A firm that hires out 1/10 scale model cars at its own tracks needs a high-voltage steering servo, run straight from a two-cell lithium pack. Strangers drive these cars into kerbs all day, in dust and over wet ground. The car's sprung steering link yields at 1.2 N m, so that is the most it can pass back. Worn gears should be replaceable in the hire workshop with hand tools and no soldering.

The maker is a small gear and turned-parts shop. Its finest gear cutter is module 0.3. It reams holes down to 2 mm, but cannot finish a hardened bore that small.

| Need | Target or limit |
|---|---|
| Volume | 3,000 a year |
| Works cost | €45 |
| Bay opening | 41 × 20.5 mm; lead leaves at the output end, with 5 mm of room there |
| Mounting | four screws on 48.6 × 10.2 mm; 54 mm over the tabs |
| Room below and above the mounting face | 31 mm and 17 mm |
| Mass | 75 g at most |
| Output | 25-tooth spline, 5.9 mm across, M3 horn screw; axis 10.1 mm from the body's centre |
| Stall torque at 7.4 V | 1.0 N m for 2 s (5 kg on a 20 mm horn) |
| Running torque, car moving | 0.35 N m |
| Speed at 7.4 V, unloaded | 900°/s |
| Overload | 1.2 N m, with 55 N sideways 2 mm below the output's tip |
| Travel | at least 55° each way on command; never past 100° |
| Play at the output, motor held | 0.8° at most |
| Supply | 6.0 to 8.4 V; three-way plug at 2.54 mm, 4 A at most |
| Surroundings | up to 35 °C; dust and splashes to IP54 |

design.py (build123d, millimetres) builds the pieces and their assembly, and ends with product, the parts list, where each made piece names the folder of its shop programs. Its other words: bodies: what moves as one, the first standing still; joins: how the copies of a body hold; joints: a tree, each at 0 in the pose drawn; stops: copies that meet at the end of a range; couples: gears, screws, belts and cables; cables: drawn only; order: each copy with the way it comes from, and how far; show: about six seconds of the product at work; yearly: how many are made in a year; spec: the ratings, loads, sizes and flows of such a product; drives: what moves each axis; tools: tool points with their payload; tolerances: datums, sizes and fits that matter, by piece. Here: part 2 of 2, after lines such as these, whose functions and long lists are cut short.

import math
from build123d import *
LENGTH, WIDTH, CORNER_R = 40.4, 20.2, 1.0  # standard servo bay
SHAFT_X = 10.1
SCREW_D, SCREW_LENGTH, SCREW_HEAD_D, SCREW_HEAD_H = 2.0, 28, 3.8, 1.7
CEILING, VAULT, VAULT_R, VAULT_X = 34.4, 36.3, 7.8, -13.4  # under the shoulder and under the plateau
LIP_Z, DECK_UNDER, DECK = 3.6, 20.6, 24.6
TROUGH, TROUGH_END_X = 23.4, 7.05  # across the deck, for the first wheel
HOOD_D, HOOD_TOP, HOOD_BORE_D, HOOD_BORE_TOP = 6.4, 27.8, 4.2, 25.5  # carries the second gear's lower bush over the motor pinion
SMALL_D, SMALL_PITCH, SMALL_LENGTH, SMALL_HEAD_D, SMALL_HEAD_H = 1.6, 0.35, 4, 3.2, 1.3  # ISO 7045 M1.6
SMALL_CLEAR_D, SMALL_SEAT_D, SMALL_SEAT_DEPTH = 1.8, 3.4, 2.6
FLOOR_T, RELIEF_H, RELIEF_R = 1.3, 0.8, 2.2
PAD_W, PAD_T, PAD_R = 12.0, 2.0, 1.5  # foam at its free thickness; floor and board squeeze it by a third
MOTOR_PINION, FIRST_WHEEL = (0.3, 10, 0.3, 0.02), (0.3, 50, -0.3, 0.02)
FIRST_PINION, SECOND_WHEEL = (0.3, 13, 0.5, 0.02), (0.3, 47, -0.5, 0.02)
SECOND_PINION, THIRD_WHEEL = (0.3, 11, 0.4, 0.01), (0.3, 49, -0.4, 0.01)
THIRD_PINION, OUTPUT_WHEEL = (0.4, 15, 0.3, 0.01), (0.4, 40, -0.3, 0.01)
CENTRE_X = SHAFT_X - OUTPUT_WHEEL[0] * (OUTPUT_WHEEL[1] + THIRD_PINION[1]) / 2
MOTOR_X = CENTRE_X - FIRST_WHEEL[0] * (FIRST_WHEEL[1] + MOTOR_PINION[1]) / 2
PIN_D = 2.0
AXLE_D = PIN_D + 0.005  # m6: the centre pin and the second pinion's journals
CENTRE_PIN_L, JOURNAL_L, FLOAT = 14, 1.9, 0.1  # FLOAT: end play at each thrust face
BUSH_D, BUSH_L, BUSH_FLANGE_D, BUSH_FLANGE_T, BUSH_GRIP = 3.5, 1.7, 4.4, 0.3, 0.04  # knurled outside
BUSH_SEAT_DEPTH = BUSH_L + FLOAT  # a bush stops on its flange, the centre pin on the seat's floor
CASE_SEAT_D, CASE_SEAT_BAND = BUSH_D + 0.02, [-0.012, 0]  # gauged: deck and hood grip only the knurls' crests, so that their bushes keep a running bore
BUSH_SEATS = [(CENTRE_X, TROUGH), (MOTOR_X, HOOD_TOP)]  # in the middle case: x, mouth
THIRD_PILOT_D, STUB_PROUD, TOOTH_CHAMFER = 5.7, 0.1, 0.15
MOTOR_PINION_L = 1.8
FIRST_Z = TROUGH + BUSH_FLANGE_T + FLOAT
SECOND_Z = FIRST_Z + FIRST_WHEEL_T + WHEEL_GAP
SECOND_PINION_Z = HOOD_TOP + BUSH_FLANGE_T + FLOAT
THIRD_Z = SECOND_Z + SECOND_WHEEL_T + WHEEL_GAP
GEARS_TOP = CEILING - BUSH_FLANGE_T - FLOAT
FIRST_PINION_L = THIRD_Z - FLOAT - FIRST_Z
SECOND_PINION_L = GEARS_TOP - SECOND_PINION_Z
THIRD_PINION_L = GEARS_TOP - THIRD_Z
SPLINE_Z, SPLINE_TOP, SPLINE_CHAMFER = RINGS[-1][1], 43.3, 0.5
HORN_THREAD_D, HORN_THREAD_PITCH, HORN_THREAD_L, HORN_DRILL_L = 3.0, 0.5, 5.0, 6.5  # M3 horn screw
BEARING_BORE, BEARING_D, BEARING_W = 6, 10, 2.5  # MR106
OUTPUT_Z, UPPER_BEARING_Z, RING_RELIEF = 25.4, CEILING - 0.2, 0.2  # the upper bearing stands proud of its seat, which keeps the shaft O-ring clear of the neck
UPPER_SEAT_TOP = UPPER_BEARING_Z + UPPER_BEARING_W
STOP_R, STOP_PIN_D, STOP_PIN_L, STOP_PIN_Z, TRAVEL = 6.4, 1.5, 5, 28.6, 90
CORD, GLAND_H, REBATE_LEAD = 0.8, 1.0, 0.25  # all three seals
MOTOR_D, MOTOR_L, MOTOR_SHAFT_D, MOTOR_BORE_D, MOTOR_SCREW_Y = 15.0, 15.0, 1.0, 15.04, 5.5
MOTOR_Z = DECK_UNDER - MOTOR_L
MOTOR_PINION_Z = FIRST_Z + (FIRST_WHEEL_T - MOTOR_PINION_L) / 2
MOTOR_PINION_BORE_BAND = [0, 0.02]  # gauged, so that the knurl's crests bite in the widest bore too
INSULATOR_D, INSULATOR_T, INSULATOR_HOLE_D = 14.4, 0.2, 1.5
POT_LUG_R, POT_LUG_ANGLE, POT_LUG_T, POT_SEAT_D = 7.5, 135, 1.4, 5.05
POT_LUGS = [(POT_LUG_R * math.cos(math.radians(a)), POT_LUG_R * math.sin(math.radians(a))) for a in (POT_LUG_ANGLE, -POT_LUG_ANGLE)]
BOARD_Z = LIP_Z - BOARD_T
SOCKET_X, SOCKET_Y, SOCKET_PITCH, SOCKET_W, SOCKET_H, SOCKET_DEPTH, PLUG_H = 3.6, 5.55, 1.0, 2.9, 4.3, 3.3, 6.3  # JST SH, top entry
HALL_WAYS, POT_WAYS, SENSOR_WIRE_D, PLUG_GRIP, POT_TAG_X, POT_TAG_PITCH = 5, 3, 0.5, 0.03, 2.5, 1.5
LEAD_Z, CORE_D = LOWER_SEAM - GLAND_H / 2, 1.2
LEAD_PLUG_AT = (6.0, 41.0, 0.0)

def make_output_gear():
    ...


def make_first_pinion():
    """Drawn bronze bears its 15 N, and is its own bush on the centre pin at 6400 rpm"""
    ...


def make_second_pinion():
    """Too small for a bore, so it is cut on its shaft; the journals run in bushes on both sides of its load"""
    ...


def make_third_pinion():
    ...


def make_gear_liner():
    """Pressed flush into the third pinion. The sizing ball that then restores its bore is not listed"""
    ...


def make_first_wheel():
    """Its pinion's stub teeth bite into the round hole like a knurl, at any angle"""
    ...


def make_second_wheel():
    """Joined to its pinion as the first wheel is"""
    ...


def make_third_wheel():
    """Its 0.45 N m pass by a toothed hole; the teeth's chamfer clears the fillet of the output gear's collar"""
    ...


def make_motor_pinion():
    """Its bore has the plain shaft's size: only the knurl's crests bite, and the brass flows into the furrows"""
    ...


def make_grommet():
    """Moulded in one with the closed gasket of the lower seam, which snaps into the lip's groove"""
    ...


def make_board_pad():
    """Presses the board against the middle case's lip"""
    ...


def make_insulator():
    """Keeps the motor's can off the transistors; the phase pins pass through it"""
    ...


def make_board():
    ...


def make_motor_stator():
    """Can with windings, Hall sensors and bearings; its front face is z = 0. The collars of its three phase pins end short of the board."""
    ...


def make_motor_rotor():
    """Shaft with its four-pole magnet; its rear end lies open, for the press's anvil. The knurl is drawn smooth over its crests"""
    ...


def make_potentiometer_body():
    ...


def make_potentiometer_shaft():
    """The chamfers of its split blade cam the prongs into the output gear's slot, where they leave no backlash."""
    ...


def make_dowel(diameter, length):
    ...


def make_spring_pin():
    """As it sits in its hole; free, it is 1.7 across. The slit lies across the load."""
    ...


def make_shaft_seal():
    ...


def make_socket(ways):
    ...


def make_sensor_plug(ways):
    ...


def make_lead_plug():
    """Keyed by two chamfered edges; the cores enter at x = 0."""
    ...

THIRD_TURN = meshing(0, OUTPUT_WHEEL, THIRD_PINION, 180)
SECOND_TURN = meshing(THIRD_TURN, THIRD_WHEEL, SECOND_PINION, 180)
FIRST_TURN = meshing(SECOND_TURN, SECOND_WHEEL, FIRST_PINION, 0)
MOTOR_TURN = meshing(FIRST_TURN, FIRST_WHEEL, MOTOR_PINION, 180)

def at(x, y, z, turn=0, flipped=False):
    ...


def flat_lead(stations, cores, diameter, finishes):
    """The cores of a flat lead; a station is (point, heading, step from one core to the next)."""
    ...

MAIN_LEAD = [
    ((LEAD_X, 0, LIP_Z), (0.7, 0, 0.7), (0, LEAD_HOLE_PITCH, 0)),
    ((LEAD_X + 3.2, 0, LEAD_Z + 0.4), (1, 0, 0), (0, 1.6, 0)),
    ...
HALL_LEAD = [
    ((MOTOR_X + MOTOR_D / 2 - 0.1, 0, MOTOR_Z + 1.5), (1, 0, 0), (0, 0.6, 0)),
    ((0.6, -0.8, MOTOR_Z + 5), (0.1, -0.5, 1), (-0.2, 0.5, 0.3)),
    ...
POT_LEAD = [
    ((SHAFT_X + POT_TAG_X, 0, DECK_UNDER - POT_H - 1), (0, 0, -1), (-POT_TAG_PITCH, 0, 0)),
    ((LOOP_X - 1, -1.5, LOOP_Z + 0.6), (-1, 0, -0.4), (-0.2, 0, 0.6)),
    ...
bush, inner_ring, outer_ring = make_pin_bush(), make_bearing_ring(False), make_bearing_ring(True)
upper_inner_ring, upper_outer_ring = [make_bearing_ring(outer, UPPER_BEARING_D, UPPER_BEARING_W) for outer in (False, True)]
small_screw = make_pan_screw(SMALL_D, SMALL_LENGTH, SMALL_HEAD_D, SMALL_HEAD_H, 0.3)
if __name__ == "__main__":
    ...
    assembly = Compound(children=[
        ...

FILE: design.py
        at(SHAFT_X, 0, OUTPUT_Z) * make_output_gear(),  # Output gear-1
        at(SHAFT_X + STOP_R, 0, STOP_PIN_Z) * make_spring_pin(),  # Stop pin-1
        at(SHAFT_X, 0, UPPER_SEAT_TOP + GLAND_H / 2) * make_shaft_seal(),  # Shaft O-ring-1
        at(SHAFT_X, 0, UPPER_BEARING_Z) * upper_inner_ring,  # Upper bearing inner ring-1
        at(SHAFT_X, 0, UPPER_BEARING_Z) * upper_outer_ring,  # Upper bearing outer ring-1
        at(SHAFT_X, 0, OUTPUT_Z) * inner_ring,  # Lower bearing inner ring-1
        at(SHAFT_X, 0, OUTPUT_Z) * outer_ring,  # Lower bearing outer ring-1
        at(CENTRE_X, 0, TROUGH) * bush,  # Pin bush-1
        at(MOTOR_X, 0, HOOD_TOP) * bush,  # Pin bush-2
        *[at(x, 0, CEILING, flipped=True) * bush for x in (CENTRE_X, MOTOR_X)],  # Pin bush
        at(CENTRE_X, 0, TROUGH - BUSH_SEAT_DEPTH) * make_dowel(AXLE_D, CENTRE_PIN_L),  # Centre pin-1
        at(CENTRE_X, 0, FIRST_Z, FIRST_TURN) * make_first_wheel(),  # First wheel-1
        at(CENTRE_X, 0, FIRST_Z, FIRST_TURN) * make_first_pinion(),  # First pinion-1
        at(MOTOR_X, 0, SECOND_Z, SECOND_TURN) * make_second_wheel(),  # Second wheel-1
        at(MOTOR_X, 0, SECOND_PINION_Z, SECOND_TURN) * make_second_pinion(),  # Second pinion-1
        at(CENTRE_X, 0, GEARS_TOP - STUB_PROUD, THIRD_TURN, flipped=True) * make_third_wheel(),  # Third wheel-1
        at(CENTRE_X, 0, GEARS_TOP, THIRD_TURN, flipped=True) * make_third_pinion(),  # Third pinion-1
        at(CENTRE_X, 0, GEARS_TOP, flipped=True) * make_gear_liner(),  # Gear liner-1
        at(MOTOR_X, 0, DECK_UNDER) * make_motor_stator(),  # Motor stator-1
        at(MOTOR_X, 0, DECK_UNDER) * make_motor_rotor(),  # Motor rotor-1
        at(MOTOR_X, 0, MOTOR_PINION_Z, MOTOR_TURN) * make_motor_pinion(),  # Motor pinion-1
        at(MOTOR_X, 0, MOTOR_Z - INSULATOR_T) * make_insulator(),  # Insulator-1
        *[at(MOTOR_X, side * MOTOR_SCREW_Y, DECK - SMALL_SEAT_DEPTH) * small_screw for side in (-1, 1)],  # Small screw
        at(SHAFT_X, 0, DECK_UNDER) * make_potentiometer_body(),  # Potentiometer body-1
        at(SHAFT_X, 0, DECK_UNDER) * make_potentiometer_shaft(),  # Potentiometer shaft-1
        *[at(SHAFT_X + x, y, DECK_UNDER - POT_LUG_T, flipped=True) * small_screw for x, y in POT_LUGS],  # Small screw
        at(0, 0, BOARD_Z) * make_board(),  # Board-1
        at(0, 0, (FLOOR_T + BOARD_Z - PAD_T) / 2) * make_board_pad(),  # Board pad-1
        at(SOCKET_X, SOCKET_Y, LIP_Z) * make_socket(HALL_WAYS),  # Hall socket-1
        at(SOCKET_X, SOCKET_Y, LIP_Z) * make_sensor_plug(HALL_WAYS),  # Hall plug-1
        at(SOCKET_X, -SOCKET_Y, LIP_Z, 180) * make_socket(POT_WAYS),  # Sensor socket-1
        at(SOCKET_X, -SOCKET_Y, LIP_Z, 180) * make_sensor_plug(POT_WAYS),  # Sensor plug-1
        at(LENGTH / 2, 0, LEAD_Z) * make_grommet(),  # Grommet-1
        at(*LEAD_PLUG_AT) * make_lead_plug(),  # Lead plug-1
    ])

MOTOR = "brushless motor 15 x 15 with Hall sensors, 7.4 V 3.5 A 26 W, 4800 rpm/V, 6.5 mNm stall, knurled 1 mm shaft, three phase pins"
POT = "servo potentiometer 5 kOhm, 11 mm, 220 deg, split blade on its shaft"
BALL_BEARING = "ball bearing MR106, open, 6 x 10 x 2.5, 218 N static"
UPPER_BEARING = "ball bearing MR126, open, 6 x 12 x 3, 292 N static"
ABOVE, BELOW = [0, 0, 1], [0, 0, -1]

product = {
    "name": "Brushless high-voltage RC servo",
    "yearly": 3000,
    "pieces": {
        "Middle case": {"folder": "middle_case", "material": "aluminium 6061-T6", "finish": "#2a2226 anodised", "inside": "aluminium",
                        "threads": [{"male": False, "d": SMALL_D, "pitch": SMALL_PITCH, "from": [SHAFT_X + x, y, DECK_UNDER], "to": [SHAFT_X + x, y, TROUGH]} for x, y in POT_LUGS]},
        "Top cover": {"folder": "top_cover", "material": "PA6-GF30", "finish": "black plastic"},
        "Bottom cover": {"folder": "bottom_cover", "material": "PA6-GF30", "finish": "black plastic"},
        "Label": {"folder": "label", "material": "PET", "finish": "white plastic"},
        "Output gear": {"folder": "output_gear", "material": "stainless steel 420", "finish": "stainless steel",
                        "threads": [{"male": False, "d": HORN_THREAD_D, "pitch": HORN_THREAD_PITCH, "from": [0, 0, SPLINE_TOP - OUTPUT_Z], "to": [0, 0, SPLINE_TOP - OUTPUT_Z - HORN_THREAD_L]}]},
        "First wheel": {"folder": "first_wheel", "material": "aluminium 7075-T6", "finish": "aluminium"},
        "First pinion": {"folder": "first_pinion", "material": "phosphor bronze", "finish": "bronze"},
        "Second wheel": {"folder": "second_wheel", "material": "brass C360", "finish": "brass"},
        "Second pinion": {"folder": "second_pinion", "material": "case-hardening steel 16MnCr5", "finish": "steel"},
        "Third wheel": {"folder": "third_wheel", "material": "case-hardening steel 16MnCr5", "finish": "steel"},
        "Third pinion": {"folder": "third_pinion", "material": "case-hardening steel 16MnCr5", "finish": "steel"},
        "Motor pinion": {"folder": "motor_pinion", "material": "brass C360", "finish": "brass"},
        "Pin bush": {"folder": "pin_bush", "material": "brass C360", "finish": "brass"},
        "Gear liner": {"folder": "gear_liner", "material": "phosphor bronze", "finish": "bronze"},
        "Grommet": {"folder": "grommet", "material": "rubber NBR", "finish": "black rubber"},
        "Insulator": {"folder": "insulator", "material": "PET", "finish": "#d9a441 plastic"},
        "Board pad": {"folder": "board_pad", "material": "foam", "finish": "black foam"},
        "Board": {"folder": "board", "material": "FR4", "finish": "green plastic"},
        "Case screw": {"bought": f"TAPPING {SCREW_D:g}x{SCREW_LENGTH}", "finish": "blackened steel"},
        "Small screw": {"bought": f"ISO7045 M{SMALL_D}x{SMALL_LENGTH}"},
        "Centre pin": {"bought": f"hardened dowel ISO 8734, {PIN_D:g} m6 x {CENTRE_PIN_L}", "material": "bearing steel 100Cr6", "finish": "steel", "grams": 0.34},
        "Stop pin": {"bought": f"slotted spring pin ISO 8752, {STOP_PIN_D:g} x {STOP_PIN_L}", "material": "spring steel", "finish": "blackened steel", "grams": 0.04},
        "Upper bearing inner ring": {"bought": UPPER_BEARING, "material": "bearing steel 100Cr6", "finish": "steel", "grams": 0.4},
        "Upper bearing outer ring": {"bought": UPPER_BEARING, "material": "bearing steel 100Cr6", "finish": "steel", "grams": 0.9},
        "Lower bearing inner ring": {"bought": BALL_BEARING, "material": "bearing steel 100Cr6", "finish": "steel", "grams": 0.2},
        "Lower bearing outer ring": {"bought": BALL_BEARING, "material": "bearing steel 100Cr6", "finish": "steel", "grams": 0.4},
        "Shaft O-ring": {"bought": f"ORING {BEARING_BORE}x{CORD}", "material": "rubber NBR", "finish": "black rubber"},
        "Case O-ring": {"bought": "NBR O-ring, 29 bore, 0.8 cord", "material": "rubber NBR", "finish": "black rubber", "grams": 0.06},
        "Motor stator": {"bought": MOTOR, "material": "steel", "finish": "steel", "grams": 11.5,
                         "threads": [{"male": False, "d": SMALL_D, "pitch": SMALL_PITCH, "from": [0, y, 0], "to": [0, y, -3.4]} for y in (-MOTOR_SCREW_Y, MOTOR_SCREW_Y)]},
        "Motor rotor": {"bought": MOTOR, "material": "steel", "finish": "steel", "grams": 2.7},
        "Potentiometer body": {"bought": POT, "material": "PBT-GF30", "finish": "#2c4f8a plastic", "grams": 0.9},
        "Potentiometer shaft": {"bought": POT, "material": "brass", "finish": "brass", "grams": 0.7},
        "Hall socket": {"bought": "JST SH socket BM05B-SRSS-TB, 5 ways, 1 A", "material": "PA6", "finish": "#e8e0c8 plastic", "grams": 0.1},
        "Hall plug": {"bought": "JST SH plug SHR-05V-S, 5 ways, 1 A", "material": "PBT-GF30", "finish": "white plastic", "grams": 0.1},
        "Sensor socket": {"bought": "JST SH socket BM03B-SRSS-TB, 3 ways, 1 A", "material": "PA6", "finish": "#e8e0c8 plastic", "grams": 0.07},
        "Sensor plug": {"bought": "JST SH plug SHR-03V-S, 3 ways, 1 A", "material": "PBT-GF30", "finish": "white plastic", "grams": 0.07},
        "Lead plug": {"bought": "JR servo plug, 3 ways at 2.54, 8.4 V 4 A", "material": "PA6", "finish": "black plastic", "grams": 0.5},
    },
    "bodies": {
        "case": ["Middle case-1"],
        "output": ["Output gear-1", "Stop pin-1", "Upper bearing inner ring-1", "Lower bearing outer ring-1", "Potentiometer shaft-1"],
        "third gear": ["Third wheel-1", "Third pinion-1", "Gear liner-1"],
        "second gear": ["Second wheel-1", "Second pinion-1"],
        "first gear": ["First wheel-1", "First pinion-1"],
        "rotor": ["Motor rotor-1", "Motor pinion-1"],
    },
    # The four small screws are driven with threadlocker, and the gears run in grease; neither is listed
    "joins": [
        ["Pin bush-1", "Middle case-1", "press"], ["Pin bush-2", "Middle case-1", "press"], ["Pin bush-3", "Top cover-1", "press"], ["Pin bush-4", "Top cover-1", "press"],
        ["Gear liner-1", "Third pinion-1", "press"], ["Stop pin-1", "Output gear-1", "press"],
        ["Upper bearing outer ring-1", "Top cover-1", "press"], ["Lower bearing outer ring-1", "Output gear-1", "press"],
        ["First pinion-1", "First wheel-1", "press"], ["Second pinion-1", "Second wheel-1", "press"], ["Third pinion-1", "Third wheel-1", "press"],
        ["Motor pinion-1", "Motor rotor-1", "press"],
        ["Label-1", "Top cover-1", "glue"], ["Insulator-1", "Motor stator-1", "glue"], ["Board pad-1", "Bottom cover-1", "glue"],
        ["Motor stator-1", "Board-1", "solder"], ["Hall socket-1", "Board-1", "solder"], ["Sensor socket-1", "Board-1", "solder"],
        # The sensor plugs hold by friction and pull out by hand
        ["Hall plug-1", "Hall socket-1", "press"], ["Sensor plug-1", "Sensor socket-1", "press"],
    ],
    "joints": [
        {"name": "output", "type": "hinge", "on": "case", "moves": "output", "at": [SHAFT_X, 0, UPPER_BEARING_Z], "axis": ABOVE, "range": [-TRAVEL, TRAVEL]},
        {"name": "third gear", "type": "hinge", "on": "case", "moves": "third gear", "at": [CENTRE_X, 0, THIRD_Z + THIRD_PINION_L / 2], "axis": ABOVE},
        {"name": "second gear", "type": "hinge", "on": "case", "moves": "second gear", "at": [MOTOR_X, 0, GEARS_TOP - SECOND_PINION_L / 2], "axis": ABOVE},
        {"name": "first gear", "type": "hinge", "on": "case", "moves": "first gear", "at": [CENTRE_X, 0, FIRST_Z + FIRST_PINION_L / 2], "axis": ABOVE},
        {"name": "rotor", "type": "hinge", "on": "case", "moves": "rotor", "at": [MOTOR_X, 0, DECK_UNDER], "axis": ABOVE},
    ],
    # The command pulse spans 62 degrees each way; the stops lie beyond.
    "stops": [{"joint": "output", "at": side * TRAVEL, "between": ["Stop pin-1", "Top cover-1"]} for side in (-1, 1)],
    "couples": [
        {"follows": "third gear", "drive": "output", "ratio": -OUTPUT_WHEEL[1] / THIRD_PINION[1], "between": ["Third pinion-1", "Output gear-1"]},
        {"follows": "second gear", "drive": "third gear", "ratio": -THIRD_WHEEL[1] / SECOND_PINION[1], "between": ["Second pinion-1", "Third wheel-1"]},
        {"follows": "first gear", "drive": "second gear", "ratio": -SECOND_WHEEL[1] / FIRST_PINION[1], "between": ["First pinion-1", "Second wheel-1"]},
        {"follows": "rotor", "drive": "first gear", "ratio": -FIRST_WHEEL[1] / MOTOR_PINION[1], "between": ["Motor pinion-1", "First wheel-1"]},
    ],
    # At 7.4 V the bridge passes 3.2 A at stall: 5.9 mN m x 215 x 0.8 = 1.0 N m. At 8.4 V the controller holds 3.7 A, or 1.2 N m.
    # Running free on 0.3 A: 32,200 rpm / 215 = 900 degrees a second, or 0.067 s for 60.
    # Stall current flows for 2 s, which warm the winding by 12 K; then the controller falls back to 1.1 A, the rated torque, whose 2.6 W the case sheds.
    "drives": [{"joint": "output", "by": ["Motor stator-1", "Motor rotor-1"], "rated": 0.35, "peak": 1.0, "speed": 900, "brake": False}],
    "tools": [{"on": "Output gear-1", "at": [SHAFT_X, 0, SPLINE_TOP], "payload_kg": 5}],
    # Rails: VBAT, 6.0 to 8.4 V and 3.7 A at stall, from the receiver by the lead's outer ground and middle core to J1;
    #        +5V, 40 mA, from regulator U1, for the controller U2, the Schmitt trigger U3, the Hall sensors and the potentiometer.
    # Motor: half bridges Q1 to Q6, by its three phase pins soldered into J2; shunt R10 reports the current to U2.
    # Heat: thermistor R14, under the motor and between the transistors, is an analogue input of U2, which cuts the bridge at 85 C.
    # Hall sensors: inputs of U2, by the five-core lead to J3. Potentiometer: analogue input of U2, by the three-core lead to J4.
    # Command pulse: the lead's third core to J1, and to U2 through U3, which reads 2.0 to 5.5 V as high.
    # There is no brake, fan or stop button; without supply only friction holds the output.
    "cables": [*flat_lead(MAIN_LEAD, 3, CORE_D, ["black plastic"] * 3),
               *flat_lead(HALL_LEAD, HALL_WAYS, SENSOR_WIRE_D, ["red plastic", "black plastic", "yellow plastic", "green plastic", "blue plastic"]),
               *flat_lead(POT_LEAD, POT_WAYS, SENSOR_WIRE_D, ["black plastic", "yellow plastic", "red plastic"])],
    "order": [
        {"put": ["Middle case-1"]},
        # Both bushes are sized last, in place, by a polished pin; that step is not listed
        {"put": ["Pin bush-1", "Pin bush-2"], "from": ABOVE, "travel": 10},
        {"group": "first gear", "steps": [{"put": ["First wheel-1"]}, {"put": ["First pinion-1"], "from": ABOVE, "travel": 5}]},
        {"put": ["@first gear"], "from": [0, -1, 0], "travel": 22},
        # The pin slides in by hand; grease in its bush holds it until the top cover keeps it in
        {"put": ["Centre pin-1"], "from": ABOVE, "travel": 16},
        {"put": ["Potentiometer body-1", "Potentiometer shaft-1"], "from": BELOW, "travel": 32},
        {"put": ["Small screw-3", "Small screw-4"], "from": BELOW, "travel": 24},
        {"group": "motor", "steps": [{"put": ["Motor stator-1", "Motor rotor-1"]}, {"put": ["Motor pinion-1"], "from": ABOVE, "travel": 5},
                                     {"put": ["Insulator-1"], "from": BELOW, "travel": 6}]},
        {"put": ["@motor"], "from": BELOW, "travel": 25},
        {"put": ["Small screw-1", "Small screw-2"], "from": ABOVE, "travel": 20},
        {"group": "board", "steps": [{"put": ["Board-1"]}, {"put": ["Hall socket-1", "Sensor socket-1"], "from": ABOVE, "travel": 5},
                                     {"put": ["Hall plug-1", "Sensor plug-1"], "from": ABOVE, "travel": 6}]},
        # The lead is threaded through the grommet and soldered to the board first, so the two go in together
        {"put": ["Grommet-1"], "from": BELOW, "travel": 8},
        # The phase pins are soldered from below, with the motor screwed fast and the board lying on the lip, so that the solder takes up the motor's length.
        # In service the motor's two screws take both out together, with nothing to unsolder.
        {"put": ["@board"], "from": BELOW, "travel": 10},
        {"group": "second gear", "steps": [{"put": ["Second wheel-1"]}, {"put": ["Second pinion-1"], "from": ABOVE, "travel": 6}]},
        {"put": ["@second gear"], "from": ABOVE, "travel": 14},
        {"group": "output", "steps": [{"put": ["Output gear-1"]}, {"put": ["Stop pin-1"], "from": ABOVE, "travel": 18},
                                      {"put": ["Lower bearing inner ring-1", "Lower bearing outer ring-1"], "from": BELOW, "travel": 5}]},
        # The sensor's blade is set along the case, at mid-travel, and the stop pin toward the lead; the chamfers take up 20 degrees each way.
        {"put": ["@output"], "from": ABOVE, "travel": 18},
        {"group": "third gear", "steps": [{"put": ["Third pinion-1"]}, {"put": ["Third wheel-1"], "from": ABOVE, "travel": 5}, {"put": ["Gear liner-1"], "from": BELOW, "travel": 8}]},
        {"put": ["@third gear"], "from": ABOVE, "travel": 18},
        {"put": ["Case O-ring-1"], "from": ABOVE, "travel": 24},
        {"group": "top cover", "steps": [{"put": ["Top cover-1"]}, {"put": ["Pin bush-3", "Pin bush-4"], "from": BELOW, "travel": 16},
                                         {"put": ["Shaft O-ring-1"], "from": BELOW, "travel": 18},
                                         {"put": ["Upper bearing inner ring-1", "Upper bearing outer ring-1"], "from": BELOW, "travel": 16}]},
        {"put": ["@top cover"], "from": ABOVE, "travel": 24},
        {"group": "bottom cover", "steps": [{"put": ["Bottom cover-1"]}, {"put": ["Board pad-1"], "from": ABOVE, "travel": 6}]},
        {"put": ["@bottom cover"], "from": BELOW, "travel": 8},
        {"put": [f"Case screw-{k}" for k in range(1, 5)], "from": BELOW, "travel": 32},
        {"put": ["Label-1"], "from": ABOVE, "travel": 8},
        {"put": ["Lead plug-1"], "from": ABOVE, "travel": 5},
    ],
    "tolerances": {"Motor pinion": {"features": [{"at": [0, 0, MOTOR_PINION_L / 2], "size": MOTOR_PINION_BORE_BAND}]},
                   "Middle case": {"features": [{"at": [x, 0, z - BUSH_L / 2], "d": CASE_SEAT_D, "size": CASE_SEAT_BAND} for x, z in BUSH_SEATS]}},
    "show": [{"move": {"output": 62}, "seconds": 1.2}, {"move": {"output": -62}, "seconds": 1.8},
             {"move": {"output": TRAVEL - 5}, "seconds": 1.8}, {"move": {"output": 0}, "seconds": 1.2}],
    "spec": {"grams": 62,
             "volts": 7.4, "watts": 26,
             "loads": [{"joint": "output", "newton_metres": 1.2}, {"on": "Output gear-1", "newtons": 55, "way": [0, 1, 0], "at": [SHAFT_X, 0, SPLINE_TOP - 2]}],
             "mates": [["Output gear-1", "M3"]]},
}
